Hello,

We supply welding equipment to machine builders. They keep asking for an arm that they can bolt into their own cells and onto their own track carriages. We need a six-axis MIG welding robot arm, complete with wire feeder, wire spool and torch. We expect to take 400 a year.

The wrist centre must reach 1500 mm from the arm's upright axis. The flange has to carry 6 kg, torch included, with the centre of mass up to 100 mm beyond the flange face and 50 mm off its axis. We need ±0.1 mm repeatability. The base axis should turn at least 150° each way, and the torch at least 300° each way about the flange's axis. The first three axes should reach 130°/s or more, and the last three 150°/s.

The carriages are 400 mm wide, so the base must stay within that. They have four M16 bolts on a 300 mm square. With its welding gear, but without wire, the arm must weigh less than 200 kg. It is lifted in by crane.

The tool flange is to ISO 9409-1-40-4-M6 and the torch connection is a Euro central connector. Spools are 300 mm across with a 52 mm bore and hold 15 kg. We supply the cabinet, with three-phase 220 V servo drives, and a welding source that gives 350 A at 60 % duty.

The arm works two shifts a day among spatter, grinding dust and splashes, so it should be closed to IP54. Welding current must never find a way through the arm itself. If a drive runs away at full speed, each of the first three axes must be stopped mechanically, without harm to the main structure. Axis positions must survive two months without power.

Please tell us what you propose.

Kind regards

## Design

**1500 mm and 6 kg**

I split the reach first. J2 stands 190 mm ahead of J1 and 420 mm above the floor. The lower arm is 620 mm long. From J3 the wrist centre lies 145 mm up and 675 mm forward, which is 690 mm in a straight line. 190 + 620 + 690 gives 1500 mm, with J2 at 90° of its 100° and J3 at 78° of its 80°.

The payload's centre of mass lies 145 + 100 = 245 mm from the wrist centre, or 250 mm with the 50 mm offset. So J5 has to hold 6 × 9.81 × 0.25 = 14.7 N m before the wrist's own weight. At full stretch the payload is about 1.55 m from J2 and asks for 91 N m there. The links and the welding gear ask for far more: I estimate 430 N m in all at J2 and 140 N m at J3, to be confirmed when the first castings are weighed.

This decides where the heavy things go. A full spool on the elbow would add 15 × 9.81 × 0.62 = 91 N m at J2, so the spool hangs on the turret. The feeder weighs about 6 kg and costs 38 N m on the elbow. I accept that, because the torch hose is then only 1240 mm long; from a feeder on the floor it would have to follow the whole arm.

I also consider driving J3 from the turret through a parallel link. Its motor and reducer weigh 7 kg, so the link would save 43 N m of J2's 600 and add a rod and more bearings. J3's drive stays in the elbow.

**Six drives**

Each joint's rating is the lesser of what motor and reducer give.

- J1: 4.8 N m × 113.9 × 0.8 × 0.95 gives about 415 N m, taken as 410. Gravity asks nothing here. With an estimated 74 kg m² outstretched, the 1200 N m peak gives 16 rad/s².
- J2: 6.4 × 121 × 0.8 = 620 N m, but the reducer allows 600, against 430.
- J3: 2.4 × 121 × 0.8 = 230 N m, against 140.
- J4: the reducer limits it to 40 N m, against about 17 with the wrist's weight.
- J5: 0.32 × 100 × 0.7 × 0.95 = 21 N m, against the same 17. This is the tightest axis.
- J6: the reducer limits it to 7.8 N m, against 6 × 9.81 × 0.05 = 2.9.

J1 to J3 get cycloidal reducers, whose own bearings carry the arm. The wrist gets strain-wave units, which are small and light. All six joint motors are bought servos with brakes and multi-turn encoders.

A motor in line with J1 would block the middle of the base, where the cables must rise. So it stands 99 mm behind the axis, and a 22-tooth pinion drives a 77-tooth gear on a hollow reducer. That leaves a lined way of 48 mm bore. The price is gear play: the flanks are hobbed and hardened but not ground, with 0.16 mm play at 77 mm radius. Divided by 32.54, that is 0.1 mm at 1.5 m.

J4's motor drives its hollow reducer through a belt, so the wrist's leads pass through the centre. The forearm hangs on a separate 70 × 100 × 13 crossed roller bearing. It bears 27.7 kN × 42.5 mm, or about 1.2 kN m, against an estimated 385 N m at J3's peak. A 1 mm spring-steel flexplate carries the reducer's torque and keeps nearly all of that bending off the reducer. J5's motor lies 120 mm behind the wrist centre and drives by belt. J6's stands in the wrist body.

**Castings**

At 400 a year a sand-casting pattern pays and a die does not, and weldments would need much fitting to house six drives. Sand casting asks for draft, 3 mm of machining stock and walls of about 7 mm or more in the large pieces. Base and turret are ductile iron: they sit close to J1, where weight costs little, and they take the blow of J1's stop. Every casting beyond J2 is A356 aluminium.

The lower arm stands on one side only. A fork would need a second bearing at each joint, and the reducers' bearings already carry the load. The arm is a hollow box 60 mm thick and 101 mm wide at its waist. Its section modulus there is about 54,000 mm³, so J2's full 1500 N m peak gives 28 MPa, against a yield of about 165 MPa and a fatigue strength of about 60 for sand-cast A356-T6. The two cable windows, twist and a blow on J2's stop still have to be worked out.

Smaller pieces follow their shape: hubs, tubes and bushes are turned, flat covers and sheet brackets are laser-cut, and gaskets are die-cut from 1 mm nitrile.

**Getting wire and current past the joints**

350 A at 60 % duty is 271 A effective. Six AWG6 wires, 80 mm² together, lose about 17 W a metre when warm. Fine-stranded wires in parallel bear twisting better than one thick cable. This supply and the arm harness rise through J1 side by side, on 455 mm of free length, so ±165° gives about 360° a metre on average, and 470° if only the upright 350 mm twists. A mast under the hood holds their upper ends. Conduit loops cross J2 and J3; the harness climbs inside the lower arm and the welding supply is clipped outside it.

The torch hose is 35 mm across, and the J4 reducer's through bore is 21 mm. A hose through the wrist would need much larger reducers, so it runs outside, through an eye on a stay.

The feeder stands on four insulators. A laminate disc, four bushes and a ceramic pin separate the torch mount from the flange, and the wire's guide is plastic.

**Runaways, assembly and service**

Two degrees past J1's range, a lug under the turret meets a sleeved 22 mm pin of mild steel. I estimate 300 J at full speed. The pin bends and is then replaced with its block through the rear box. J2 and J3 each have a steel tooth running between long polyurethane buffers, 3° past their ranges.

The J1 gearing goes into the turret from below, then the base is bolted on. J1's motor drops in from above, and J2 and the lower arm follow. The elbow is built on the bench with J3 and J4's reducer, and the forearm with its complete wrist. The forearm is screwed on from the front with twelve M4 screws. J4's motor and belt follow, then the feeder, the harnesses and the covers. The spool and the torch come last.

The wrist harness parts at four plug pairs in the elbow. The encoder cell sits behind its own hatch in the connector plate, and spare cable lets the whole plate come out about 200 mm with its leads on.

**Against the brief**

- Reach 1500 mm: met.
- 6 kg at the stated offsets: met on rated torque; J5 has the least in hand: 21 N m against 17 leaves 4 for the hose's pull, which has to be measured.
- ±0.1 mm: to be tested. J1's gear play alone could use up half the band when a point is approached from both sides. If the arm fails, the gear pair must be ground and meshed closer.
- Base axis ±150°: met, ±165°.
- Torch ±300°: the joint turns ±360°, but the hose misses for continuous work. It is bent hardest with two wrist axes near their ends together. Programs must not cycle there. Only a hose through the wrist could cure this, at the price of those much larger reducers, and its twist of 150 + 300 = 450° from J4 and J6 would have to be tested. So I ask the buyer: must the torch use its full ±300° all day, or only now and then?
- Speeds: met. The slowest of each three are J2 at 149°/s against 130 and J4 at 169°/s against 150. J2's motor then turns at 24.8 × 121 = 3000 rpm of its 4500, and J4's at 28.2 × 160 = 4500 of its 6000.
- Base within 400 mm: met across, 360 mm. With its rear sockets it is 468 mm long, so it must stand along the carriage. The 300 mm bolt square is met.
- Under 200 kg: met on an estimate of 163 kg. The castings may bring it to about 176.
- Crane: threads for three M12 eye bolts provided, each good for 240 kg at up to 45° (DIN 580), but the spool holder must come off and the arm must be folded. How level it hangs is to be tested.
- Tool flange, torch connection and spool: met. A full spool hangs about 130 mm out from the foot of its 70 × 8 mm strap, which gives 15 × 9.81 × 130 / 747 = 26 MPa. J1's 16 rad/s² adds about as much again, and S355 yields at 355.
- 220 V drives: met. 350 A at 60 %: conductors sized, heating in the conduits and the torch to be tested.
- Two shifts: harness and hose life to be tested. Robot cables are usually rated for 180 to 360° a metre, so J1's free length must grow unless their makers allow its 470°. The life of reducers and bearings has yet to be calculated.
- IP54: provided, to be tested. The arm's own covers all have gaskets. Under the base, a cover laid on the as-cast foot and cut back at its four pads would leave gaps of about 2 mm there. So it is a full disc, 356 mm across, on a land milled all the way round, which cuts into the pads' inner corners. The nitrile gasket between has a 332 mm opening, which leaves (356 - 332) / 2 = 12 mm of seal all round, and sixteen M4 screws hold the thin sheet down on it. The bought feeder's rating must be asked of its maker.
- No welding current in the arm: insulated mounts provided, to be tested on each arm.
- Mechanical stops on three axes: provided, to be tested. The 300 J leaves out the J1 drive's push of up to 1200 N m as the pin bends, and J2's and J3's buffers have no sum yet: both are needed before release. J4 to J6 have software limits only.
- Two months without power: met. An AA lithium cell of about 2.4 Ah at 0.4 mA lasts 6000 hours, or eight months.

**Still open**

The model that follows doesn't have this yet:

- Hose through the wrist: holds up release only if the buyer needs ±300° all day.

design.py (build123d, millimetres) builds the pieces and their assembly, and ends with product, the parts list, where each made piece names the folder of its shop programs. Its other words: bodies: what moves as one, the first standing still; joins: how the copies of a body hold; joints: a tree, each at 0 in the pose drawn; stops: copies that meet at the end of a range; couples: gears, screws, belts and cables; cables: drawn only; order: each copy with the way it comes from, and how far; show: about six seconds of the product at work; stands: false if it is held, hung or bolted down; mounted: what a wall, door or bench holds; in_place: wound, tied or threaded where it sits; yearly: how many are made in a year; spec: the ratings, loads, sizes and flows of such a product; drives: what moves each axis; tools: tool points with their payload; unit: two parts of one bought reducer or screw; harnesses: wires and cables with their ends, holds and runs, cut to length. Part 1 of 6:

FILE: design.py
"""Six-axis MIG welding arm: 1500 mm reach, 6 kg payload, with wire feeder, spool and torch.

The arm points along -y. Each link is drawn about its own joint, with its axes parallel to the product's.
"""
import math
from collections import namedtuple
from functools import cache

from build123d import *


# ---------------------------------------------------------------- Axes
SHOULDER_OUT, SHOULDER_UP = 190, 420  # J2 from the J1 axis and from the floor
ARM_LENGTH = 620  # J2 to J3
ELBOW_UP = 145  # J3 to the forearm's axis
FOREARM_LENGTH = 675  # from above J3 to the wrist centre
WRIST_LENGTH = 145  # wrist centre to the tool face
J5_POSE = 90  # the wrist stands turned down from the forearm's line
RANGE = {1: (-165, 165), 2: (-70, 100), 3: (-80, 80), 4: (-150, 150), 5: (-110 - J5_POSE, 110 - J5_POSE), 6: (-360, 360)}
SPEED = {1: 163, 2: 149, 3: 223, 4: 169, 5: 270, 6: 398}  # degrees a second
OVERTRAVEL = 3  # degrees from the ends of J2 and J3 to their buffers

# ---------------------------------------------------------------- Shop standards
STOCK, DRAFT, PRINT, LEAD = 3, 1.5, 20, 0.5  # castings' machining stock, draft and core prints; lead-in chamfers
FIT, PRESS = 0.03, 0.02  # play of a spigot in its H7 pilot; interference of a bearing's tight ring (N7, m5)
PITCH = {3: 0.5, 4: 0.7, 5: 0.8, 6: 1, 8: 1.25, 10: 1.5, 12: 1.75, 16: 2}
CLEAR = {3: 3.4, 4: 4.5, 5: 5.5, 6: 6.6, 8: 9, 10: 11, 16: 18}
HEAD = {3: 5.5, 4: 7, 5: 8.5, 6: 10, 8: 13, 10: 16, 12: 18}  # ISO 4762
HEX_KEY = {3: 2.5, 4: 3, 5: 4, 6: 5, 8: 6, 10: 8, 12: 10}
CORD, CORD_GROOVE, CORD_DEPTH = 2.5, 3.3, 1.9  # O-rings in face grooves
PILOT_CORD, PILOT_GROOVE, PILOT_DEPTH, CASE_RING_AT = 2, 2.7, 1.5, 6  # O-rings round the pilots of motors, reducers and cable tube
WRIST_CORD, WRIST_GROOVE, WRIST_DEPTH = 1.5, 2.1, 1.1  # O-rings under the J6 motor and in the tool flange
GASKET_T, GASKET_GAP = 1, 0.8  # flat gaskets, free and squeezed
WASHER = {4: (4.3, 9, 0.8), 6: (6.4, 12, 1.6), 8: (8.4, 16, 1.6), 10: (10.5, 20, 2)}  # ISO 7089
LOCK_WASHER_T = 0.6  # DIN 6798 A, under the earth screws
BUFFER_T = 25  # all stop buffers are cut from one polyurethane sheet
ZERO_SAW, ZERO_SLIT, ZERO_DEPTH = 40, 3, 2  # J5's zero marks: two sawn slits, which a flat key bridges

# ---------------------------------------------------------------- Bought drives
Motor = namedtuple("Motor", "frame length flange pilot pilot_h pcd screw screws shaft shaft_l key key_up end_screw")
MOTOR_130 = Motor(130, 155, 12, 110, 6, 145, 8, 4, 22, 55, 8, 3, 6)  # J1, 1.5 kW
MOTOR_130L = MOTOR_130._replace(length=170)  # J2, 2 kW
MOTOR_80 = Motor(80, 135, 8, 70, 3, 90, 6, 4, 19, 35, 6, 2.5, 5)  # J3, 750 W
MOTOR_60 = Motor(60, 105, 7, 50, 3, 70, 5, 4, 14, 30, 5, 2, 5)  # J4, 200 W
MOTOR_40 = Motor(40, 96, 5, 30, 2.5, 46, 4, 2, 8, 25, 3, 1.2, 3)  # J5 and J6, 100 W
BRAKE_AT, ENCODER_AT = 0.58, 0.82  # parts of a motor's length
SOCKET_H, SOCKET_APART, SOCKET_BACK = 14, 16, 6  # the sockets on a motor's back

# A reducer is measured from its output face toward its input.
Reducer = namedtuple("Reducer", "out_d out_l bore body start end flange near far case_pcd case_n case_m out_pcd out_n out_m out_deep")
RV_50C = Reducer(150, 62, 57, 182, 7, 60, 222, 22, 44, 203, 8, 10, 120, 9, 10, 20)  # J1, hollow cycloidal
RV_60N = Reducer(140, 66, 23, 160, 8, 69, 183, 28, 50, 172, 16, 6, 88, 9, 10, 20)  # J2, cycloidal
RV_25N = Reducer(94, 58, 20, 113, 7, 60, 133, 24, 42, 123, 16, 5, 70, 9, 8, 16)  # J3, cycloidal
WAVE_20 = Reducer(62, 16.7, 27, 74, 3, 44.5, 95, 11, 19, 84, 12, 3, 46, 8, 4, 6)  # J4, hollow strain wave
WAVE_17 = Reducer(48, 14, 10, 62, 6, 38, 79, 29, 37, 71, 8, 3, 30, 6, 4, 8)  # J5, cup strain wave
WAVE_14 = Reducer(42, 8, 10, 50, 4, 32, 66, 7, 13, 58, 8, 3, 21, 6, 4, 6)  # J6, cup strain wave
RATIO = {1: 32.54, 2: 121, 3: 121, 4: 160, 5: 100, 6: 80}  # of the reducers alone, seen from their cases
MODULE, PINION_TEETH, WHEEL_TEETH, BACKLASH = 2, 22, 77, 0.08  # J1's first stage
J1_OFFSET = MODULE * (PINION_TEETH + WHEEL_TEETH) / 2
BELT_PITCH, BELT_WIDTH, BELT_BACK, BELT_LAND = 3, 9, 0.8, 0.38  # HTD 3M
J4_TEETH, J4_BELT, J5_TEETH, J5_BELT = 48, 255, 30, 330  # pulleys and belt lengths
J4_CENTRES = (J4_BELT - J4_TEETH * BELT_PITCH) / 2
J5_CENTRES = (J5_BELT - J5_TEETH * BELT_PITCH) / 2
PULLEY_HUB, PULLEY_RIM, PULLEY_FACE, PULLEY_GROOVE, PULLEY_DEPTH = 7.5, 1.2, 10.3, 2, 1.3
PULLEY_MIDDLE = PULLEY_HUB + PULLEY_RIM + PULLEY_FACE / 2
J1_BEARING, J1_SEAL, J5_BEARING = (70, 90, 10), (55, 72, 8), (40, 52, 7)  # bore, outside, width
FLOAT, SEAL_OVERSIZE = 0.5, 0.25  # end room of each ball bearing's sliding ring; DIN 3760 press allowance

# ---------------------------------------------------------------- Base (heights from the floor)
FOOT, FOOT_UNDER, FOOT_TOP, FOOT_R, PAD, ANCHORS = 360, 8, 26, 20, 76, 300
DRUM_D, DRUM_TOP_D, DRUM_BORE, DRUM_TOP = 347, 340, 322, 165
BOX_W, BOX_BACK, BOX_TOP, BOX_WALL = 264, 255, 150, 8
WINDOW_W, WINDOW_H, WINDOW_Z = 220, 102, 79  # behind the connector plate
WEB_UNDER, WEB_TOP, J1_SEAT = 66, 83, 90
# J1's stop: 2 degrees past the range a lug under the turret meets a sleeved pin of mild steel, which stands through the drum from the rear box.
# At full speed (300 J) the pin bends 26 degrees under 19 kN at most, which the castings bear; it is then changed with its block
STOP_Z, STOP_SEAT, STOP_TIP, STOP_PIN, STOP_SLEEVE = 110, 172, 114, 22, 32
STOP_BLOCK, STOP_BLOCK_T, STOP_SCREWS, STOP_RIB = (92, 36, 5), 30, 68, 150
LUG_PLAN, LUG_FOOT = [(10, -115, 3), (15.2, -133, 10), (9.5, -143, 4)], [(30, -102), (27, -138, 8), (13, -147.5, 6)]
LUG_END, LUG_ROOT = 94, 131
DRAIN_AT, DRAIN_Z, GREASE_RIB = (42, 10), 76, 22  # J1's grease leaves through a rib of the web, to a plug on the drum
PAN_D, PAN_T, PAN_PCD, PAN_SEAT = 356, 2, 344, 7  # the cover under the foot, and the height of its milled land
PANEL_W, PANEL_H, PANEL_T = 252, 132, 4
BOARD_W, BOARD_H, BOARD_T, BOARD_OFF, BOARD_AT = 98, 52, 1.6, 18, (53, 19)
CELL_Y, CELL_PEGS, CELL_HATCH_UP = 12, (23.25, 6), 6  # the AA holder is on the board's outer side, behind a hatch in the plate
SOCKET_AT = (-56, -24)  # the motor socket: x, and z from the plate's middle
SOCKET_CUT, SOCKET_HOLES = (86, 35), (103, 32)  # heavy-duty connector, size 16 B
INLETS = {"weld": (28, -27), "gas": (64, -27), "control": (90, -27), "encoder": (-52, 32), "stop": (-90, 32)}
INLET_D = {"weld": 30, "gas": 14, "control": 16, "encoder": 25, "stop": 16}
BAR_AT, BAR_L, BAR_W, BAR_H, BAR_WAYS, BAR_PITCH = (-56, 5), 88, 9, 16, 10, 7  # the earth bar inside the plate
TUBE_D, TUBE_BORE, TUBE_L, TUBE_FLANGE, TUBE_FLANGE_T, TUBE_PCD = 55, 51, 140, 80, 4, 68  # J1's cable tube
BUSH_BORE, BUSH_COLLAR, BUSH_COLLAR_T = 48, 58, 5  # two acetal bushes line it from end to end

# ---------------------------------------------------------------- Turret (heights from the floor)
DISC_D, DISC_UNDER, DISC_TOP, COLUMN_D, COLUMN_TOP, TURRET_WALL = 336, 167, 212, 294, 290, 8
FLOOR_TOP, GEAR_ROOF, J1_MOTOR_SEAT, PINION_ROOM, PINION_FLOOR = 204, 180, 215, 52, 147
DECK_W, DECK_L, DECK_Y, DECK_TOP, DECK_R, HATCH_W, HATCH_L = 180, 240, 68, 300, 22, 138, 200  # the J1 motor's housing
NECK_HALF, NECK_R, NECK_BACK = 94, 160, -96
SEAM = -105  # x of the seams between lower arm, turret and elbow
SHOULDER_D, SHOULDER_END, SHOULDER_ROOM, SHOULDER_MOUTH, J2_MOTOR_SEAT = 202, 100, 184, 170, -60
OUTLET_X, OUTLET_Z, OUTLET_APART, OUTLET_BOSS = -150, 249, 58, 44  # the conduits leave here
SPOOL_SEAT, SPOOL_SEAT_AT, SPOOL_PAD, SPOOL_SCREWS = 94, (146, 253), (46, 70, 8), (26, 50)
HOOD_H, HOOD_FLANGE, COVER_WALL = 104, 9, 5
DOME_H, DOME_L = 163, 80  # the hood rises over the cable mast
SHOULDER_CAP, ELBOW_CAP = (198, 55, 184, 5), (148, 50, 134, 4)  # diameter, length, screw circle, screw
CAP_FLANGE, CAP_ROUND = 10, 20
SUN_TOP, SUN_PCD, WHEEL_W, WHEEL_BORE, WHEEL_SHOULDER = 72, 102, 14, 62, 76
PINION_L, PINION_W, PINION_HUB, END_WASHER = 47.5, 18, 36, (28, 3)
MAST_PAD = (-51, -9)  # beside the cable tube
FILL_X, FILL_Z = -70, 190  # J1's grease goes in at a plug on the disc's rim, through a rib, and down through the gear room's roof
# Three M12 threads take DIN 580 eye bolts. The robot is slung without its spool holder, at J2 -45 and J3 +80 degrees
LIFT_X, LIFT_AT, LIFT_BOSS = -73, (108, 52), 34

# ---------------------------------------------------------------- Lower arm (from J2)
HUB_R = (99, 74)  # at J2, at J3
WAIST_R, BOW_R, BOW_X, BOW_Z, ARM_T, CROWN, ARM_WALL, ARM_EDGE = 1300, 1900, -223, 270, 60, 6, 8, 7
RECESS = {2: (122, -184), 3: (96, -173)}  # the bolt rings lie open in these: diameter, floor
CUP_D, CUP_PILOT = {2: 187, 3: 138}, 5  # the hubs cover the reducers
ORING = {1: 100, 2: 65, 3: 50}  # bores of the carriers' O-rings, which lie inside the bolt rings
ARM_HOLLOW, ARM_WINDOW = (83, 557), (46, 60, 12)  # the hollow's ends, and its two windows
PORTS = ((125, -221), (500, -215))  # the conduits go in here: height and seat
PORT_COVER, PORT_SCREWS = (68, 84, 7), (56, 72)  # a cover closes each window, and carries the conduit's elbow
CLIP_PAD, CLIP_PADS = (48, 24, 12), ((235, -226), (405, -222))  # their size; height and seat
# The stops of J2 and J3 lie in the hubs. A steel ring under all 16 case bolts has one tooth, which runs in a groove between two long buffers
Stop = namedtuple("Stop", "at pcd groove ring buffer arc")  # the tooth's angle; the groove's circle and width; the ring's height; a buffer's width and arc
STOP, TOOTH_HALF, TOOTH_PLAY = {2: Stop(-78.75, 166, 20, 16, 16, 42), 3: Stop(78.75, 119, 18, 12, 15, 38)}, 12, 0.5
BOND_Z, BOND_X = 484, -163  # the arm's earth screw, behind the upper window

# ---------------------------------------------------------------- Elbow (from J3)
ELBOW_D, ELBOW_END, ELBOW_ROOM, ELBOW_MOUTH, J3_MOTOR_SEAT = 148, 80, 132, 120, -62
HEAD_HALF, HEAD_UNDER, HEAD_TOP, HEAD_FRONT, HEAD_BACK, THROAT_HALF = 62, 83, 207, -95, 78, 47
NOSE_D, NOSE_FRONT, J4_FACE = 120, -117, -104
# The forearm hangs on a crossed roller bearing in the nose (1166 N m static, for 385 at J3's peak torque). A thin flexplate brings it the
# reducer's torque and leaves the reducer a twentieth of that moment; the spacer behind it is faced to fit within 0.05
J4_BEARING, J4_BEARING_AT, J4_SHOULDERS, J4_CAP_T, J4_CAP_PCD, CLAMP_GAP = (70, 100, 13), 3, (78, 92), 5, 109, 0.2
J4_SLEEVE_BORE, J4_SLEEVE_TOP, FLEX_T = 55, 12.5, 1
BOSS_D, BOSS_X = 84, -95
FEEDER_SEAT, FEEDER_SCREWS = 212, (56, 70)
BACK_COVER_H, BACK_COVER_UNDER, BACK_CLIP_AT = 34, 33, (-32, -165)
J4_INPUT, J4_INPUT_D, J4_INPUT_PCD, J4_PULLEY_W, J4_PULLEY_LIP = 50.5, 34, 27.5, 10, 3
J4_LEDGE, J4_PLATE_T, J4_SLOTS, J4_SLOTS_UP = -33, 5, (82, 18), 26
HUB_BACK, HUB_T, HUB_RIM, HUB_PILOT, HUB_PCD = 22, 29, 38, 115, 104  # from the reducer's output face; the hub's rim shrouds the forearm's flange
HEAD_ROOM_HALF, HEAD_ROOM_FRONT = 53, -67
BELT_HATCH, HEAD_POST, PARTING_Y = (59.5, -36, 153), (10, 154), 60  # the hatch beside the J4 belt; a tie post; the wrist harness's plugs
LINER_D, LINER_BORE, LINER_L, LINER_SEAT, LINER_FLANGE, LINER_FLANGE_T, LINER_PCD = 19, 16, 96, 9, 37, 3, 29  # J4's cable tube

# ---------------------------------------------------------------- Forearm (from the wrist centre, +y toward the elbow)
ROOT = FOREARM_LENGTH + J4_FACE - HUB_T - FLEX_T
ROOT_T, ROOT_BORE, TUBE_ROOT_D, TUBE_FRONT_D, FLARE, FOREARM_WALL = 7, 76, 95, 91, 275, 7
FLUTE_AT, FLUTE_OFF, FLUTE_DEPTH, FLUTE_END = (40, 140, 220, 320), 64, 1.6, 30  # shallow flutes along the tube: angles, their axes' radius
FORK_R, FORK_LEFT, FORK_RIGHT, FORK_GAP, FORK_THROAT = 52, -76, 52, 74, 74
BAY_R, BELT_FLOOR, CABLE_FLOOR, J5_FACE = 41, -63, 46, -32  # the bays under the side covers
SIDE_COVER_T, SIDE_COVER_WALL, SIDE_COVER_EDGE, SIDE_SCREW_R = 20, 4, 1.5, 46
LID_W, LID_L, LID_Y, LID_SEAT, LID_T = 58, 78, 158, 54, 3  # the hatch on top
LID_WINDOW = (38, 56, 8)
J5_PLATE_T, J5_SLOTS, J5_PULLEY_X = 5, (24, 60), -70.5
TRUNNION_D, TRUNNION_BORE, TRUNNION_FLANGE, TRUNNION_T, TRUNNION_PCD = 44, 32, 70, 4, 58
TRUNK_POST, LEAD_POST, FOREARM_EARTH = (6, 174, -34), (72, -8), (79, -28)  # tie posts and earth screw

# ---------------------------------------------------------------- Wrist and tool (from the wrist centre)
WRIST_W, WRIST_D, WRIST_TOP, WRIST_UNDER, WRIST_NECK, WRIST_NECK_D, WRIST_R = 70, 84, 52, -66, -91, 69, 6
WRIST_BLEND = [(-75, 70, 83, 9), (-84, 69.8, 78, 21), (-93, 69.3, 71, 32)]  # the block flows into its round neck; height, width, depth, corner radius
WRIST_ROOM, MOTOR_WELL, WRIST_FUNNEL, WRIST_PAD = (52, 66, 11), (46, 46, 8.5), (-67, -79), 40  # the cored hollow, and the pad under the J5 screws
WRIST_POST = (-4, 40)  # tie post
J6_FACE = -131
J6_FLOOR, J6_PILOT, J6_PILOT_L = 7, 65, 7
J6_MOTOR_RING, J6_CASE_CORD, FLANGE_RING, FLANGE_PLUG = 33, 1, 11, 10  # the seals of J6's grease room
FLANGE_D, FLANGE_LIP, DOWEL = 60, 3, 4
FLANGE_SPIGOT, FLANGE_BORE, FLANGE_BORE_L, FLANGE_PCD, FLANGE_PIN = 50, 25, 5, 40, 6  # ISO 9409-1-40-4-M6
ISOLATOR_T, ISOLATOR_PILOT, SLEEVE_D, SLEEVE_COLLAR, SLEEVE_SUNK = 4, 20, 8, (14, 2), 8  # a disc and four bushes insulate the torch mount from the flange
BRACKET_W, BRACKET_T, BRACKET_BACK, BRACKET_FRONT, BRACKET_DROP = 50, 14, 27, -113, 132
TORCH_OUT, TORCH_SHANK, CLAMP_H, CLAMP_W, CLAMP_SLIT, PINCH_APART = -138, 32, 38, 62, 2, 46
TORCH_PIN = 5  # on the torch's shank; it clocks the neck
NECK_PATH = [(0, -112), (18, -168), (56, -212)]  # the swan neck, back and down from the clamp
NECK_D, NOZZLE_D, NOZZLE_L, HOSE_D, HOSE_L = 18, 20, 72, 35, 1240

# ---------------------------------------------------------------- Welding equipment
FEEDER_LEFT, FEEDER_RIGHT, FEEDER_FRONT, FEEDER_BACK, FEEDER_H, FEEDER_BEVEL, FEEDER_BAY = -96, 64, -45, 180, 191, 32, -46
WIRE_X, WIRE_Z = -68, 96  # the wire's line through the feeder
DRIVE_T, ROLLS_AT, ROLLS_APART, ROLL_D, ROLL_W, PRESSURE_D, PRESSURE_W = 12, 65, 54, 40, 22, 30, 8  # the drive plate, its two feed rolls and the two that press on them
FEED_MODULE, FEED_PINION, ROLL_TEETH, FEED_GEAR_W = 1, 18, 42, 5.5  # one pinion turns both feed rolls
FEED_PILOT, FEED_SHAFT, ROLL_STUD, PRESSURE_PIN, LEVER_PIN, RUNNING, END_PLAY = 24, 10, 10, 8, 6, 0.05, 0.2
LEVER_PIVOT, LEVER_L, LEVER_H, LEVER_W, LEVER_LIFT = (8, 32), 62, 14, 16, 4  # a pressure arm: its pivot from the rolls' middle and over the wire; its lift in degrees
KNOB_OUT, KNOB_THREAD, KNOB_SLACK = 46, 20, 4  # a knob from its arm's pivot; its stud's thread; the turns that free the wire
MOTOR_HATCH, MOTOR_COVER, FEEDER_SHEET, FEEDER_CAN = 100, 120, 1.5, 64  # the feeder's motor goes in through a covered hole in the far side
FEEDER_STUB, FEEDER_STUBS = 12, {"weld": (4, 129), "gas": (6, 157), "control": (30, 140)}  # the supply enters from below
EURO, EURO_L, PLUG_L, PLUG_FLOOR = 33, 20, 135, 60
HINGE_X, HINGE_UP, LID_OPEN = -36, 7, 149
HANDLE_AT, HANDLE_W, HANDLE_H, HANDLE_D = (12, -30), 52, 26, 8  # the bail on top
PLATE_T, INSULATOR_D, INSULATOR_H = 6, 24, 20
INSULATORS = [(x, y) for x in (-76, 44) for y in (FEEDER_FRONT - 11, FEEDER_BACK + 11)]
STAY_D, STAY_X, STAY_FOOT, STAY_RUN, STAY_TIP, STAY_ANGLE, STAY_BEND, STAY_YAW = 10, -50, 44, 272, 32, 11, 30, 7.5
RING_WIRE, RING_BORE, RING_ARC, RING_PITCH, RING_BEND, RING_TAIL = 6, 54, 320, 8, 12, 16  # the hose slides and turns in an eye of round wire, which stands behind the torch's sweep
SPOOL_AT, SPOOL_D, SPOOL_W, SPOOL_BORE, SPOOL_OFF = (260, 450), 300, 100, 52, 32  # D300 spool
SPOOL_ARM_T, SPOOL_ARM_W, SPOOL_ARM_LEAN = 8, 70, 52  # the strap's arm leans back from the upright
SPOOL_CRANK, CRANK_AT, CRANK_ANGLE = 42, -150, 30  # its leg is cranked outward, so the elbow passes beside the arm at J2's rear end
TAB_OUT, TAB_L, TAB_R, TAB_TILT = 230, 100, 15, 30  # the guide's pointed tab lies square to the wire
GUIDE_OUT, GUIDE_L = 50, 120
TIE_W, TIE_H, TIE_T, TIE_SCREWS = 24, 50, 2, 12  # the harness's tie bracket
MAST_W, MAST_H, MAST_T, MAST_REACH, MAST_FLAG, MAST_WAIST = 28, 206, 4, 62, 28, 105  # the cable mast holds the harnesses 350 over the J1 tube's lower mouth
CONDUIT_D, FITTING_THREAD, FITTING_L, FITTING_D, FITTING_BORE = 34.5, 32, 34, 44, 35.4
KNEE_ANGLE, KNEE_R, KNEE_FLANGE = 45, 25, 5  # the elbow fittings on the lower arm
CLIP_OFF = 26

# ---------------------------------------------------------------- Kinds of machined feature
# A feature lies on a plane whose normal points out of the metal.
Facing = namedtuple("Facing", "name face w h r island", defaults=(0,))
Pocket = namedtuple("Pocket", "name face w h r depth")
Bore = namedtuple("Bore", "name face steps")  # steps: diameter, depth from the face, lead-in
Groove = namedtuple("Groove", "name face pcd w depth start end", defaults=(0, 360))
Holes = namedtuple("Holes", "name face spots kind d depth seat pitch", defaults=(None, None))  # seat: a counterbore


def on_x(x, y=0, z=0, way=1):
    return Plane((x, y, z), x_dir=(0, 1, 0), z_dir=(way, 0, 0))


def on_y(y, x=0, z=0, way=1):
    return Plane((x, y, z), x_dir=(1, 0, 0), z_dir=(0, way, 0))


def on_z(z, x=0, y=0, way=1):
    return Plane((x, y, z), x_dir=(1, 0, 0), z_dir=(0, 0, way))


def polar(r, angle):
    return r * math.cos(math.radians(angle)), r * math.sin(math.radians(angle))


def ring(pcd, n, start=0):
    return [polar(pcd / 2, start + 360 * k / n) for k in range(n)]


def corners(w, h):
    return [(w / 2, h / 2), (-w / 2, h / 2), (-w / 2, -h / 2), (w / 2, -h / 2)]


def pair(apart):
    return [(-apart / 2, 0), (apart / 2, 0)]


def case_ring(reducer):
    return ring(reducer.case_pcd, reducer.case_n, 180 / reducer.case_n)


def output_ring(reducer, start=0):
    return ring(reducer.out_pcd, reducer.out_n, start)


def motor_ring(motor):
    return ring(motor.pcd, motor.screws, 45)


def round_face(name, face, d, island=0):
    return Facing(name, face, d, d, d / 2, island)


def zero_notch(face, r, angle, d=10):
    return Holes("zero notch", face, [polar(r + d / 5, angle)], "flat", d, 0.7 * d)


def pilot_seal(pilot, top=0):
    """The step at a bore's mouth in which a flange squeezes an O-ring."""
    return pilot + 2 * PILOT_GROOVE, top + PILOT_DEPTH, 0


def zero_slit(x, y):
    return Pocket("zero slit", on_z(ZERO_SLIT / 2, x, y + ZERO_DEPTH - ZERO_SAW / 2), ZERO_SAW, ZERO_SAW, ZERO_SAW / 2, ZERO_SLIT)


def grease_port(face, depth, seat=None):
    return Holes("grease port", face, CENTRE, "port", 10, depth, seat, 1)  # DIN 908 M10 x 1


CENTRE = [(0, 0)]
PORT_THREAD = 14

# Base: its machining
BASE_SOLE = Facing("foot pads", on_z(0, way=-1), FOOT, FOOT, FOOT_R)
BASE_RIM = round_face("drum rim", on_z(DRUM_TOP), DRUM_D)
BASE_BACK = Facing("connector plate land", on_y(BOX_BACK, z=WINDOW_Z), BOX_W + 2, BOX_TOP, 1)
BASE_UNDER = Pocket("web under the carrier", on_z(WEB_UNDER - 4, y=24, way=-1), 156, 204, 78, 4)
BASE_BOSS = round_face("carrier boss", on_z(J1_SEAT + CUP_PILOT), RV_50C.body)
BASE_SEAT = Bore("J1 carrier seat", BASE_BOSS.face, [(RV_50C.out_d, CUP_PILOT, LEAD), (TUBE_D + FIT, 30, LEAD)])
BASE_ORING = Groove("O-ring groove", on_z(J1_SEAT), ORING[1] + CORD, CORD_GROOVE, CORD_DEPTH)
TUBE_ORING = Bore("cable tube's O-ring seat", on_z(WEB_UNDER, way=-1), [pilot_seal(TUBE_D)])
BASE_NOTCH = zero_notch(BASE_RIM.face, DRUM_TOP_D / 2, -90)
ANCHOR_HOLES = Holes("anchor holes", on_z(FOOT_TOP), corners(ANCHORS, ANCHORS), "drill", CLEAR[16], FOOT_TOP, (34, 2))  # spot faces for ISO 7089 M16 washers
FOOT_DOWELS = Holes("dowel holes", BASE_SOLE.face, corners(236, ANCHORS)[::2], "ream", 10, 12)
J1_CARRIER_HOLES = Holes("J1 carrier bolts", on_z(WEB_UNDER, way=-1), output_ring(RV_50C, 90), "drill", CLEAR[10], J1_SEAT - WEB_UNDER)
TUBE_THREADS = Holes("cable tube screws", J1_CARRIER_HOLES.face, ring(TUBE_PCD, 3, 60), "tap", 4, 10)
BASE_TIE = Holes("tie bracket screws", on_z(WEB_UNDER, -13, 86, -1), [(0, -TIE_SCREWS / 2), (0, TIE_SCREWS / 2)], "tap", 4, 10)
EARTH_THREAD = Holes("earth screw", on_z(WEB_UNDER, -40, 100, -1), CENTRE, "tap", 5, 11)
BASE_DRAIN = Holes("grease way", on_z(J1_SEAT, *DRAIN_AT), CENTRE, "flat", 8, J1_SEAT - DRAIN_Z + 4.5)
BASE_PORT = grease_port(on_x(DRUM_D / 2, DRAIN_AT[1], DRAIN_Z), DRUM_D / 2 - DRAIN_AT[0], (16, 6))
PAN_LAND = round_face("bottom cover land", on_z(PAN_SEAT, way=-1), PAN_D + 6)  # it also cuts back the pads' inner corners
PAN_THREADS = Holes("bottom cover screws", PAN_LAND.face, ring(PAN_PCD, 16, 11.25), "tap", 4, 10)
PANEL_THREADS = Holes("connector plate screws", BASE_BACK.face, corners(238, 88) + [(0, 59), (0, -59)], "tap", 5, 11)
STOP_LAND = Pocket("stop block seat", on_y(STOP_SEAT + 4, z=STOP_Z), STOP_BLOCK[0] + 16, STOP_BLOCK[1] + 2, 10.5, 4)
STOP_WAY = Bore("stop pin's way", on_y(STOP_SEAT, z=STOP_Z), [(STOP_SLEEVE + 2, STOP_SEAT - DRUM_BORE / 2 + 2, 0)])
STOP_THREADS = Holes("stop block screws", STOP_WAY.face, pair(STOP_SCREWS), "tap through", 10, STOP_SEAT - STOP_RIB)

# Turret: its machining
J1_CASE_SEAT = J1_SEAT + RV_50C.far
J1_BEARING_DEPTH = GEAR_ROOF + J1_BEARING[2] + FLOAT - J1_CASE_SEAT
TURRET_SKIRT = round_face("J1 case seat", on_z(J1_CASE_SEAT, way=-1), RV_50C.flange + 4)
GEAR_ROOM = Bore("gear room, bearing and seal seats", TURRET_SKIRT.face, [
    (RV_50C.body, GEAR_ROOF - J1_CASE_SEAT, 1), (J1_BEARING[1] - PRESS / 2, J1_BEARING_DEPTH, LEAD), (J1_BEARING[1] - 6, J1_BEARING_DEPTH + 1, 0),
    (J1_SEAL[1], J1_BEARING_DEPTH + 1 + J1_SEAL[2], LEAD), (TUBE_D + 3, FLOOR_TOP + 1 - J1_CASE_SEAT, 0)])
J1_CASE_THREADS = Holes("J1 case bolts", TURRET_SKIRT.face, case_ring(RV_50C), "tap", 10, 21)
DECK = Facing("hood land", on_z(DECK_TOP, y=DECK_Y), DECK_W + 4, DECK_L + 8, DECK_R)
J1_MOTOR_LAND = Pocket("J1 motor seat", on_z(J1_MOTOR_SEAT + 4, y=J1_OFFSET), 134, 134, 14, 4)
J1_MOTOR_BORE = Bore("J1 motor pilot and pinion room", on_z(J1_MOTOR_SEAT, y=J1_OFFSET), [pilot_seal(MOTOR_130.pilot), (MOTOR_130.pilot, 7, LEAD), (PINION_ROOM, J1_MOTOR_SEAT - PINION_FLOOR, 0)])
J1_MOTOR_THREADS = Holes("J1 motor screws", J1_MOTOR_BORE.face, motor_ring(MOTOR_130), "tap", 8, 16)
TURRET_PAD = Pocket("mast pad", on_z(J1_MOTOR_SEAT + 4, *MAST_PAD), 32, 42, 11, 4)
TURRET_TIE = Holes("cable mast screws", on_z(J1_MOTOR_SEAT, MAST_PAD[0], -16), pair(TIE_SCREWS), "tap", 5, 11)
J1_FILL = Holes("grease way", on_z(GEAR_ROOF, FILL_X, way=-1), CENTRE, "flat", 8, FILL_Z - GEAR_ROOF + 4.5)
J1_PORT = grease_port(on_x(-DISC_D / 2, 0, FILL_Z, -1), DISC_D / 2 + FILL_X, (16, 4))
HOOD_THREADS = Holes("hood screws", DECK.face, corners(166, 170) + pair(166), "tap", 5, 11)
SHOULDER_FACE = round_face("J2 case seat", on_x(SEAM, -SHOULDER_OUT, SHOULDER_UP, -1), SHOULDER_D)
SHOULDER_BORE = Bore("J2 case and motor pilots", SHOULDER_FACE.face, [(RV_60N.body, 21, 1), (MOTOR_130.pilot, J2_MOTOR_SEAT - SEAM + 4, 0)])
J2_CASE_THREADS = Holes("J2 case bolts", SHOULDER_FACE.face, case_ring(RV_60N), "tap", 6, 16)
SHOULDER_RIM = round_face("shoulder cap land", on_x(SHOULDER_END, -SHOULDER_OUT, SHOULDER_UP), SHOULDER_D)
J2_MOTOR_LAND = Bore("J2 motor seat", on_x(J2_MOTOR_SEAT + 4, -SHOULDER_OUT, SHOULDER_UP), [(167, 4, 0), pilot_seal(MOTOR_130.pilot, 4), (MOTOR_130.pilot, 7, LEAD)])
J2_MOTOR_THREADS = Holes("J2 motor screws", J2_MOTOR_LAND.face.offset(-4), motor_ring(MOTOR_130), "tap", 8, 16)
SHOULDER_CAP_THREADS = Holes("shoulder cap screws", SHOULDER_RIM.face, ring(SHOULDER_CAP[2], 4), "tap", 5, 12)
J2_PORT = grease_port(on_z(SHOULDER_UP + SHOULDER_D / 2, LIFT_X, 36 - SHOULDER_OUT), 66, (16, 13))
LIFT_FACES = [Facing("eye bolt boss", on_z(DECK_TOP, side * (LIFT_AT[0] - 4), LIFT_AT[1]), LIFT_BOSS + 16, LIFT_BOSS + 8, 11) for side in (-1, 1)]
LIFT_THREADS = [Holes("eye bolts", on_z(DECK_TOP, y=LIFT_AT[1]), pair(2 * LIFT_AT[0]), "tap", 12, 22),
                Holes("front eye bolt thread", on_z(SHOULDER_UP + SHOULDER_D / 2, LIFT_X, -SHOULDER_OUT), CENTRE, "tap", 12, 26, (31, 4))]
OUTLET_FACE = Facing("conduit boss", on_x(OUTLET_X, 0, OUTLET_Z, -1), OUTLET_APART + OUTLET_BOSS + 4, OUTLET_BOSS + 4, OUTLET_BOSS / 2)
OUTLET_THREADS = Holes("conduit fittings", OUTLET_FACE.face, pair(OUTLET_APART), "tap through", FITTING_THREAD, 26, None, 1.5)
SPOOL_FACE = Facing("spool bracket pad", on_x(SPOOL_SEAT, *SPOOL_SEAT_AT), 52, 76, 11)
SPOOL_THREADS = Holes("spool bracket screws", SPOOL_FACE.face, corners(*SPOOL_SCREWS), "tap through", 8, 16)
TURRET_NOTCHES = [zero_notch(on_z(DISC_UNDER, way=-1), DISC_D / 2, 90), zero_notch(SHOULDER_FACE.face, HUB_R[0], 180)]

# Lower arm: its machining
ArmHub = namedtuple("ArmHub", "rim cup oring stop notch recess bolts port")


def arm_hub(axis, z, reducer, turn):
    """The machining of one hub. turn: the way the stop dog runs in the hub as the axis counts up."""
    seat, (recess, floor), r = SEAM - reducer.far, RECESS[axis], HUB_R[axis - 2]
    rim, outside = on_x(SEAM - 1, 0, z), on_x(floor, 0, z, -1)
    stop = STOP[axis]
    spare = OVERTRAVEL + TOOTH_HALF + stop.arc
    low, high = sorted(stop.at + turn * end for end in RANGE[axis])
    return ArmHub(round_face(f"J{axis} hub rim", rim, 2 * r + 2),
                  Bore(f"J{axis} cup and carrier seat", rim, [(CUP_D[axis], reducer.far - 1 - CUP_PILOT, 1), (reducer.out_d, reducer.far - 1, LEAD)]),
                  Groove(f"J{axis} O-ring groove", on_x(seat, 0, z), ORING[axis] + CORD, CORD_GROOVE, CORD_DEPTH),
                  Groove(f"J{axis} stop groove", on_x(seat + CUP_PILOT, 0, z), stop.pcd, stop.groove, BUFFER_T, low - spare, high + spare),
                  zero_notch(rim, r, 180),
                  Bore(f"J{axis} bolt recess", outside.offset(32), [(recess, 32, 0)]),
                  Holes(f"J{axis} carrier bolts", outside, output_ring(reducer), "drill", CLEAR[reducer.out_m], seat - floor),
                  grease_port(outside, seat - floor))


J2_HUB, J3_HUB = arm_hub(2, 0, RV_60N, -1), arm_hub(3, ARM_LENGTH, RV_25N, 1)
PORT_LANDS = [Facing("port cover land", on_x(x, 0, z, -1), PORT_COVER[0] + 10, PORT_COVER[1] + 10, 11) for z, x in PORTS]
PORT_THREADS = [Holes("port cover screws", land.face, corners(*PORT_SCREWS), "tap", 4, 10) for land in PORT_LANDS]
BOND_LAND = Pocket("earth seat", on_x(BOND_X - 5, 0, BOND_Z, -1), 16, 16, 8, 5)
BOND_THREAD = Holes("earth screw", BOND_LAND.face.offset(-BOND_LAND.depth), CENTRE, "tap", 4, 7)
CLIP_FACES = [Facing("clip pad", on_x(x, 8, z, -1), 56, 34, 8) for z, x in CLIP_PADS]
CLIP_THREADS = [Holes("clip screw", on_x(x, 0, z, -1), CENTRE, "tap through", 6, 13) for z, x in CLIP_PADS]

# Elbow: its machining
J4_SEAT = J4_FACE + WAVE_20.far
J4_MOTOR_UP = ELBOW_UP - J4_CENTRES
ELBOW_FACE = round_face("J3 case seat", on_x(SEAM, way=-1), ELBOW_D + 2)
ELBOW_BORE = Bore("J3 case and motor pilots", ELBOW_FACE.face, [(RV_25N.body, 20, 1), (MOTOR_80.pilot, J3_MOTOR_SEAT - SEAM + 4, 0)])
J3_CASE_THREADS = Holes("J3 case bolts", ELBOW_FACE.face, case_ring(RV_25N), "tap", 5, 14)
ELBOW_RIM = round_face("elbow cap land", on_x(ELBOW_END), ELBOW_D + 2)
J3_MOTOR_LAND = Bore("J3 motor seat", on_x(J3_MOTOR_SEAT + 4), [(110, 4, 0), (MOTOR_80.pilot, 7, 0.3)])
J3_MOTOR_ORING = Groove("O-ring groove", on_x(J3_MOTOR_SEAT), MOTOR_80.pilot + 3 * PILOT_CORD, PILOT_GROOVE, PILOT_DEPTH)
J3_MOTOR_THREADS = Holes("J3 motor screws", on_x(J3_MOTOR_SEAT), motor_ring(MOTOR_80), "tap", 6, 14)
ELBOW_CAP_THREADS = Holes("elbow cap screws", ELBOW_RIM.face, ring(ELBOW_CAP[2], 4, 45), "tap", 4, 12)
J3_PORT = grease_port(on_y(ELBOW_D / 2, -76), 42, (16, 4))
BOSS_FACE = round_face("conduit boss", on_x(BOSS_X, 0, ELBOW_UP, -1), BOSS_D + 2)
BOSS_THREAD = Holes("conduit fitting", BOSS_FACE.face, CENTRE, "tap through", FITTING_THREAD, 13, None, 1.5)
NOSE_FACE = round_face("J4 nose", on_y(NOSE_FRONT, 0, ELBOW_UP, -1), NOSE_D + 2)
NOSE_BORE = Bore("J4 bearing and reducer seats", NOSE_FACE.face, [(J4_BEARING[1], J4_FACE - J4_BEARING_AT - NOSE_FRONT, LEAD), (WAVE_20.flange + 0.6, J4_SEAT - NOSE_FRONT, 0),
                                                                  (WAVE_20.body, HEAD_ROOM_FRONT - NOSE_FRONT + 1, LEAD)])
J4_CAP_THREADS = Holes("bearing cap screws", NOSE_FACE.face, ring(J4_CAP_PCD, 12, 15), "tap", 4, 14)
J4_CASE_THREADS = Holes("J4 case screws", on_y(J4_SEAT, 0, ELBOW_UP, -1), case_ring(WAVE_20), "tap", 3, 9)
ELBOW_BACK = Facing("back cover land", on_y(HEAD_BACK, 0, 108), 2 * HEAD_HALF, 204, 2)
BACK_THREADS = Holes("back cover screws", on_y(HEAD_BACK), [(50, -195), (-50, -195), (-35, -43), (35, -43)], "tap", 4, 10)
J4_LEDGES = [Pocket("J4 motor ledge", on_y(J4_LEDGE + 4, x, J4_MOTOR_UP + J4_SLOTS_UP), 24, 46, 10.5, 4) for x in (-39, 39)]
J4_PLATE_THREADS = Holes("J4 motor plate screws", on_y(J4_LEDGE, 0, J4_MOTOR_UP + J4_SLOTS_UP), corners(*J4_SLOTS), "tap", 4, 12)
FEEDER_FACE = Facing("feeder seat", on_z(FEEDER_SEAT), 96, 120, 4)
FEEDER_THREADS = Holes("feeder plate screws", FEEDER_FACE.face, corners(*FEEDER_SCREWS), "tap", 8, 17)
ELBOW_NOTCH = zero_notch(ELBOW_FACE.face, ELBOW_D / 2, 180)
BELT_LID_LAND = Pocket("belt hatch land", on_x(*BELT_HATCH).offset(4), LID_L + 2, LID_W + 2, 7, 4)
BELT_WINDOW = Pocket("belt window", on_x(*BELT_HATCH), LID_WINDOW[1], LID_WINDOW[0], LID_WINDOW[2], BELT_HATCH[0] - HEAD_ROOM_HALF + 1)
BELT_LID_THREADS = Holes("hatch screws", BELT_WINDOW.face, corners(LID_L - 12, LID_W - 11), "tap", 3, 6)
HEAD_POST_THREAD = Holes("tie post", on_x(HEAD_HALF, *HEAD_POST), CENTRE, "tap through", 4, HEAD_HALF - HEAD_ROOM_HALF)

# Forearm: its machining
J5_SEAT = J5_FACE - WAVE_17.near
SIDE_SCREWS = corners(J5_CENTRES / 2, 2 * SIDE_SCREW_R) + pair(J5_CENTRES + 2 * SIDE_SCREW_R)
ROOT_FACE = round_face("root flange", on_y(ROOT), HUB_PILOT + 8)
ROOT_PILOT = HUB_PILOT - 0.15  # milled, so it has more play than a turned pilot
ROOT_NECK = HUB_PCD - HEAD[4] - 0.6  # the flange's front is faced down to this, for the screws' heads
ROOT_HOLES = Holes("root screws", ROOT_FACE.face, ring(HUB_PCD, 12, 15), "drill", CLEAR[4], ROOT_T)
ROOT_DOWEL = Holes("dowel hole", ROOT_FACE.face, [(0, HUB_PCD / 2)], "ream", DOWEL + 0.02, ROOT_T + 1)
ROOT_RELIEF = Bore("flexplate's room", ROOT_FACE.face, [(J4_SHOULDERS[1], 1, 0)])
FORK_ZERO = zero_slit(-FORK_GAP / 2 - 4, -FORK_R)
FORK_LANDS = [Facing("side cover land", on_x(x, J5_CENTRES / 2, 0, way), J5_CENTRES + 2 * FORK_R + 2, 2 * FORK_R + 2, FORK_R + 1) for x, way in ((FORK_LEFT, -1), (FORK_RIGHT, 1))]
FORK_BAYS = [Pocket(name, land.face, J5_CENTRES + 2 * BAY_R, 2 * BAY_R, BAY_R, depth)
             for name, land, depth in zip(("belt bay", "cable bay"), FORK_LANDS, (BELT_FLOOR - FORK_LEFT, FORK_RIGHT - CABLE_FLOOR))]
SIDE_THREADS = [Holes("side cover screws", land.face, SIDE_SCREWS, "tap", 4, 9) for land in FORK_LANDS]
J5_BORE = Bore("J5 reducer seat", on_x(BELT_FLOOR, way=-1), [(WAVE_17.flange + 1, J5_SEAT - BELT_FLOOR, 0), (WAVE_17.body, 28, LEAD)])
J5_CASE_THREADS = Holes("J5 case screws", on_x(J5_SEAT, way=-1), case_ring(WAVE_17), "tap", 3, 8)
J5_PLATE_THREADS = Holes("J5 motor plate screws", on_x(BELT_FLOOR, J5_CENTRES, 0, -1), corners(*J5_SLOTS), "tap", 4, 10)
TRUNNION_SEAT = Bore("trunnion pilot", on_x(CABLE_FLOOR), [(TRUNNION_D, 11, LEAD)])
TRUNNION_THREADS = Holes("trunnion screws", TRUNNION_SEAT.face, ring(TRUNNION_PCD, 4, 45), "tap through", 4, 9)
LEAD_POST_THREAD = Holes("tie post", on_x(CABLE_FLOOR, *LEAD_POST), CENTRE, "tap", 3, 6)
FOREARM_BOND = Holes("earth screw", on_x(CABLE_FLOOR, *FOREARM_EARTH), CENTRE, "tap", 4, 7)
LID_LAND = Facing("hatch land", on_z(LID_SEAT, 0, LID_Y), LID_W + 6, LID_L + 6, 6)
LID_THREADS = Holes("hatch screws", LID_LAND.face, corners(LID_W - 11, LID_L - 12), "tap", 3, 6)
TRUNK_POST_FACE = round_face("tie post boss", on_z(TRUNK_POST[2], *TRUNK_POST[:2]), 22)
TRUNK_POST_THREAD = Holes("tie post", TRUNK_POST_FACE.face, CENTRE, "tap", 4, 8)

# Wrist body: its machining
WRIST_LAND = Facing("lid land", on_z(WRIST_TOP), WRIST_W + 2, WRIST_D + 2, WRIST_R)
WRIST_PAD_FACE = round_face("J5 screws' pad", on_x(-WRIST_ROOM[0] / 2), WRIST_PAD + 2)
WRIST_PILOT = Bore("J6 housing pilot", on_z(WRIST_NECK - J6_PILOT_L, way=-1), [(J6_PILOT, J6_PILOT_L, LEAD)])
WRIST_END = round_face("neck", WRIST_PILOT.face, WRIST_NECK_D + 4)
WRIST_SEAT = Bore("J5 output seat", on_x(-WRIST_W / 2, way=-1), [(WAVE_17.out_d, J5_FACE + WRIST_W / 2, 1)])
J5_OUTPUT_HOLES = Holes("J5 output screws", on_x(J5_FACE, way=-1), output_ring(WAVE_17), "drill", CLEAR[4], -J5_FACE - WRIST_ROOM[0] / 2)
WRIST_BEARING = Bore("J5 bearing seat", on_x(WRIST_W / 2), [(J5_BEARING[1] - PRESS, J5_BEARING[2], 1), (49, 13, 0)])
WRIST_LID_THREADS = Holes("lid screws", WRIST_LAND.face, corners(WRIST_W - 12, WRIST_D - 12), "tap", 3, 8)
J6_CASE_THREADS = Holes("J6 case screws", on_z(WRIST_NECK, way=-1), case_ring(WAVE_14), "tap", 3, 9)
WRIST_POST_THREAD = Holes("tie post", on_x(-WRIST_W / 2, *WRIST_POST, -1), CENTRE, "tap through", 3, (WRIST_W - WRIST_ROOM[0]) / 2)
WRIST_ZERO = zero_slit(5 - WRIST_W / 2, -WRIST_D / 2)

# Turned pieces, in their own frames
WHEEL_HOLES = Holes("sun screws", on_z(WHEEL_W), ring(SUN_PCD, 6), "drill", CLEAR[5], WHEEL_W, (10, 5.5))
TUBE_HOLES = Holes("flange screws", on_z(-TUBE_FLANGE_T, way=-1), TUBE_THREADS.spots, "drill", CLEAR[4], TUBE_FLANGE_T)
J4_PULLEY_HOLES = Holes("input screws", on_z(J4_PULLEY_W), ring(J4_INPUT_PCD, 6), "drill", CLEAR[3], J4_PULLEY_W)
J4_BEARING_FRONT, J4_CAP_BACK = J4_BEARING_AT + J4_BEARING[2], J4_FACE - NOSE_FRONT + CLAMP_GAP
J4_CAP_HOLES = Holes("cap screws", on_z(J4_BEARING_FRONT + J4_CAP_T), J4_CAP_THREADS.spots, "drill", CLEAR[4], J4_BEARING_FRONT + J4_CAP_T - J4_CAP_BACK, (7.5, 4.2))
J4_CAP_NOTCH = zero_notch(J4_CAP_HOLES.face, NOSE_D / 2, 90, 6)
SLEEVE_THREADS = Holes("hub screws", on_z(J4_SLEEVE_TOP), ring((J4_BEARING[0] + J4_SLEEVE_BORE) / 2, 12), "tap", 4, 7.5)
HUB_HOLES = Holes("hub screws", on_z(HUB_BACK + 0.5), SLEEVE_THREADS.spots, "drill", CLEAR[4], HUB_BACK - J4_SLEEVE_TOP)
HUB_THREADS = Holes("forearm screws", on_z(HUB_T), ROOT_HOLES.spots, "tap through", 4, HUB_T - HUB_BACK)
HUB_DOWEL = Holes("dowel hole", HUB_THREADS.face, [(0, -HUB_PCD / 2)], "ream", DOWEL, HUB_THREADS.depth + 1)
HUB_NOTCH = zero_notch(on_z(HUB_BACK, way=-1), NOSE_D / 2, -90, 6)
SPACER_HOLES = Holes("output screws", HUB_THREADS.face, output_ring(WAVE_20), "drill", CLEAR[4], HUB_T)
LINER_THREADS = Holes("liner screws", HUB_THREADS.face, ring(LINER_PCD, 2, 22.5), "tap", 3, 8)
LINER_HOLES = Holes("flange screws", on_z(LINER_FLANGE_T), LINER_THREADS.spots, "drill", CLEAR[3], LINER_FLANGE_T)

TRUNNION_HOLES = Holes("flange screws", on_z(TRUNNION_T), TRUNNION_THREADS.spots, "drill", CLEAR[4], TRUNNION_T)
J6_HOUSING_L = WRIST_NECK - J6_FACE - WAVE_14.far
J6_HOUSING_HOLES = Holes("case screws", on_z(0), case_ring(WAVE_14), "drill", CLEAR[3], J6_HOUSING_L)
J6_MOTOR_THREADS = Holes("J6 motor screws", on_z(0), motor_ring(MOTOR_40), "tap through", 4, J6_FLOOR)
J6_MOTOR_ORING = Groove("O-ring groove", on_z(0), J6_MOTOR_RING + WRIST_CORD, WRIST_GROOVE, WRIST_DEPTH)
J6_NOTCH = zero_notch(on_z(-J6_HOUSING_L, way=-1), WAVE_14.flange / 2, 90, 6)
FLANGE_T = J6_FACE + WRIST_LENGTH
FLANGE_HOLES = Holes("output screws", on_z(0, way=-1), output_ring(WAVE_14), "drill", CLEAR[4], FLANGE_T, (7.5, FLANGE_BORE_L + 4))
FLANGE_THREADS = Holes("tool screws", FLANGE_HOLES.face, ring(FLANGE_PCD, 4, 45), "tap", 6, 9)
FLANGE_DOWEL = Holes("pin hole", FLANGE_HOLES.face, [(0, FLANGE_PCD / 2)], "ream", FLANGE_PIN, 6)
FLANGE_NOTCH = zero_notch(on_z(FLANGE_T + FLANGE_LIP), FLANGE_D / 2, -90, 6)
ISOLATOR_HOLES = Holes("flange screws", on_z(0), FLANGE_THREADS.spots, "drill", SLEEVE_D + 0.2, ISOLATOR_T)
ISOLATOR_DOWEL = Holes("pin hole", on_z(0), [(0, -FLANGE_PCD / 2)], "drill", FLANGE_PIN + 0.2, ISOLATOR_T)

# Torch bracket, from its seat; torch clamp, from the torch's axis
BRACKET_HOLES = ISOLATOR_HOLES._replace(face=on_z(-BRACKET_T, way=-1), depth=BRACKET_T, seat=(SLEEVE_COLLAR[0] + 2, SLEEVE_SUNK))
BRACKET_PILOT = Holes("pilot hole", on_z(0), CENTRE, "ream", ISOLATOR_PILOT, 5)
BRACKET_DOWEL = Holes("pin hole", on_z(0), ISOLATOR_DOWEL.spots, "ream", FLANGE_PIN + 0.02, 7)
CLAMP_HOLES = Holes("clamp screws", on_y(BRACKET_FRONT, 0, CLAMP_H / 2 - BRACKET_DROP, -1), corners(36, 22), "drill", CLEAR[5], BRACKET_T)
CLAMP_HALF = BRACKET_FRONT - TORCH_OUT
CLAMP_BORE = Bore("torch seat", on_z(CLAMP_H), [(TORCH_SHANK, CLAMP_H + 1, 1)])
CLAMP_THREADS = Holes("bracket screws", on_y(CLAMP_HALF, 0, CLAMP_H / 2), CLAMP_HOLES.spots, "tap", 5, 12)
CLAMP_KEY = Holes("pin hole", CLAMP_THREADS.face, CENTRE, "ream", TORCH_PIN + 0.02, CLAMP_HALF - TORCH_SHANK / 2 + 1)
PINCH_HOLES = Holes("pinch screws", on_y(-CLAMP_HALF, 0, CLAMP_H / 2, -1), pair(PINCH_APART), "drill", CLEAR[6], CLAMP_HALF - CLAMP_SLIT / 2, (11, 7))
PINCH_THREADS = Holes("pinch screws", CLAMP_THREADS.face, PINCH_HOLES.spots, "tap through", 6, PINCH_HOLES.depth)

# J1's stop block, from its seat
BLOCK_BORE = Bore("pin seat", on_z(STOP_BLOCK_T), [(STOP_PIN, STOP_BLOCK_T + 1, LEAD)])
BLOCK_MOUTH = Bore("pin's mouth", on_z(0, way=-1), [(STOP_PIN, 2, 1)])
BLOCK_HOLES = Holes("block screws", BLOCK_BORE.face, STOP_THREADS.spots, "drill", CLEAR[10], STOP_BLOCK_T, (18, 10.5))

# Covers
SIDE_COVER_LAND = FORK_LANDS[0]._replace(name="rim", face=on_z(0, way=-1))
SIDE_COVER_HOLES = Holes("cover screws", on_z(SIDE_COVER_T), SIDE_SCREWS, "drill", CLEAR[4], SIDE_COVER_T, (7.6, 7))
HOOD_LAND = Facing("flange", on_z(0, way=-1), DECK_W + 2, DECK_L + 2, DECK_R)
HOOD_HOLES = Holes("hood screws", on_z(HOOD_FLANGE), HOOD_THREADS.spots, "drill", CLEAR[5], HOOD_FLANGE, (12, 2))
BACK_COVER_LAND = Facing("rim", on_z(0, 0, -120, -1), 2 * HEAD_HALF + 2, 180, 2)
BACK_COVER_HOLES = Holes("cover screws", on_z(BACK_COVER_H), BACK_THREADS.spots, "drill", CLEAR[4], BACK_COVER_H, (8, 22))
BACK_CLIP_THREAD = Holes("clip screw", on_z(BACK_COVER_H, *BACK_CLIP_AT), CENTRE, "tap through", 6, 12)


def dog_height(reducer):
    return reducer.near - CUP_PILOT + BUFFER_T - TOOTH_PLAY


def dog_holes(axis, reducer):
    """The bolt holes of a stop dog: the one through its tooth, and those in its ring."""
    tooth, *rest = ring(reducer.case_pcd, reducer.case_n)
    height, d = dog_height(reducer), CLEAR[reducer.case_m]
    return (Holes("tooth's bolt hole", on_z(height), [tooth], "drill", d, height, (HEAD[reducer.case_m] + 0.5, 7.5)),
            Holes("case bolts", on_z(STOP[axis].ring), rest, "drill", d, STOP[axis].ring))


def cap_cuts(d, length, pcd, screw):
    """A barrel cap's land, the scallops that sink its screws, and their holes."""
    scallops = [Pocket("screw scallop", Plane(Rot(0, 0, a) * Pos(pcd / 2 + 6, 0, length)), 24, 12, 6, length - CAP_FLANGE) for a in range(0, 360, 90)]
    return round_face("rim", on_z(0, way=-1), d + 2), scallops, Holes("cap screws", on_z(CAP_FLANGE), ring(pcd, 4), "drill", CLEAR[screw], CAP_FLANGE)


# ---------------------------------------------------------------- Sketches and features
def outline(points):
    """A face through the points (x, y) or (x, y, corner radius)."""
    area = sum(a[0] * b[1] - b[0] * a[1] for a, b in zip(points, points[1:] + points[:1]))
    with BuildSketch() as sketch:
        Polygon(*[p[:2] for p in (points if area > 0 else points[::-1])], align=None)
        for x, y, radius in (p for p in points if len(p) > 2):
            fillet(sketch.vertices().sort_by_distance((x, y, 0))[0], radius)
    return sketch.face()


def symmetric(half):
    return outline(half + [(-x, *rest) for x, *rest in half[::-1] if x])


def slab(w, h, r):
    """A rectangle with round corners, which may close to a slot or a circle."""
    with BuildSketch() as sketch:
        if w == h == 2 * r:
            Circle(r)
        elif min(w, h) == 2 * r:
            SlotOverall(max(w, h), 2 * r, rotation=0 if w > h else 90)
        else:
            RectangleRounded(w, h, r)
    return sketch.face()
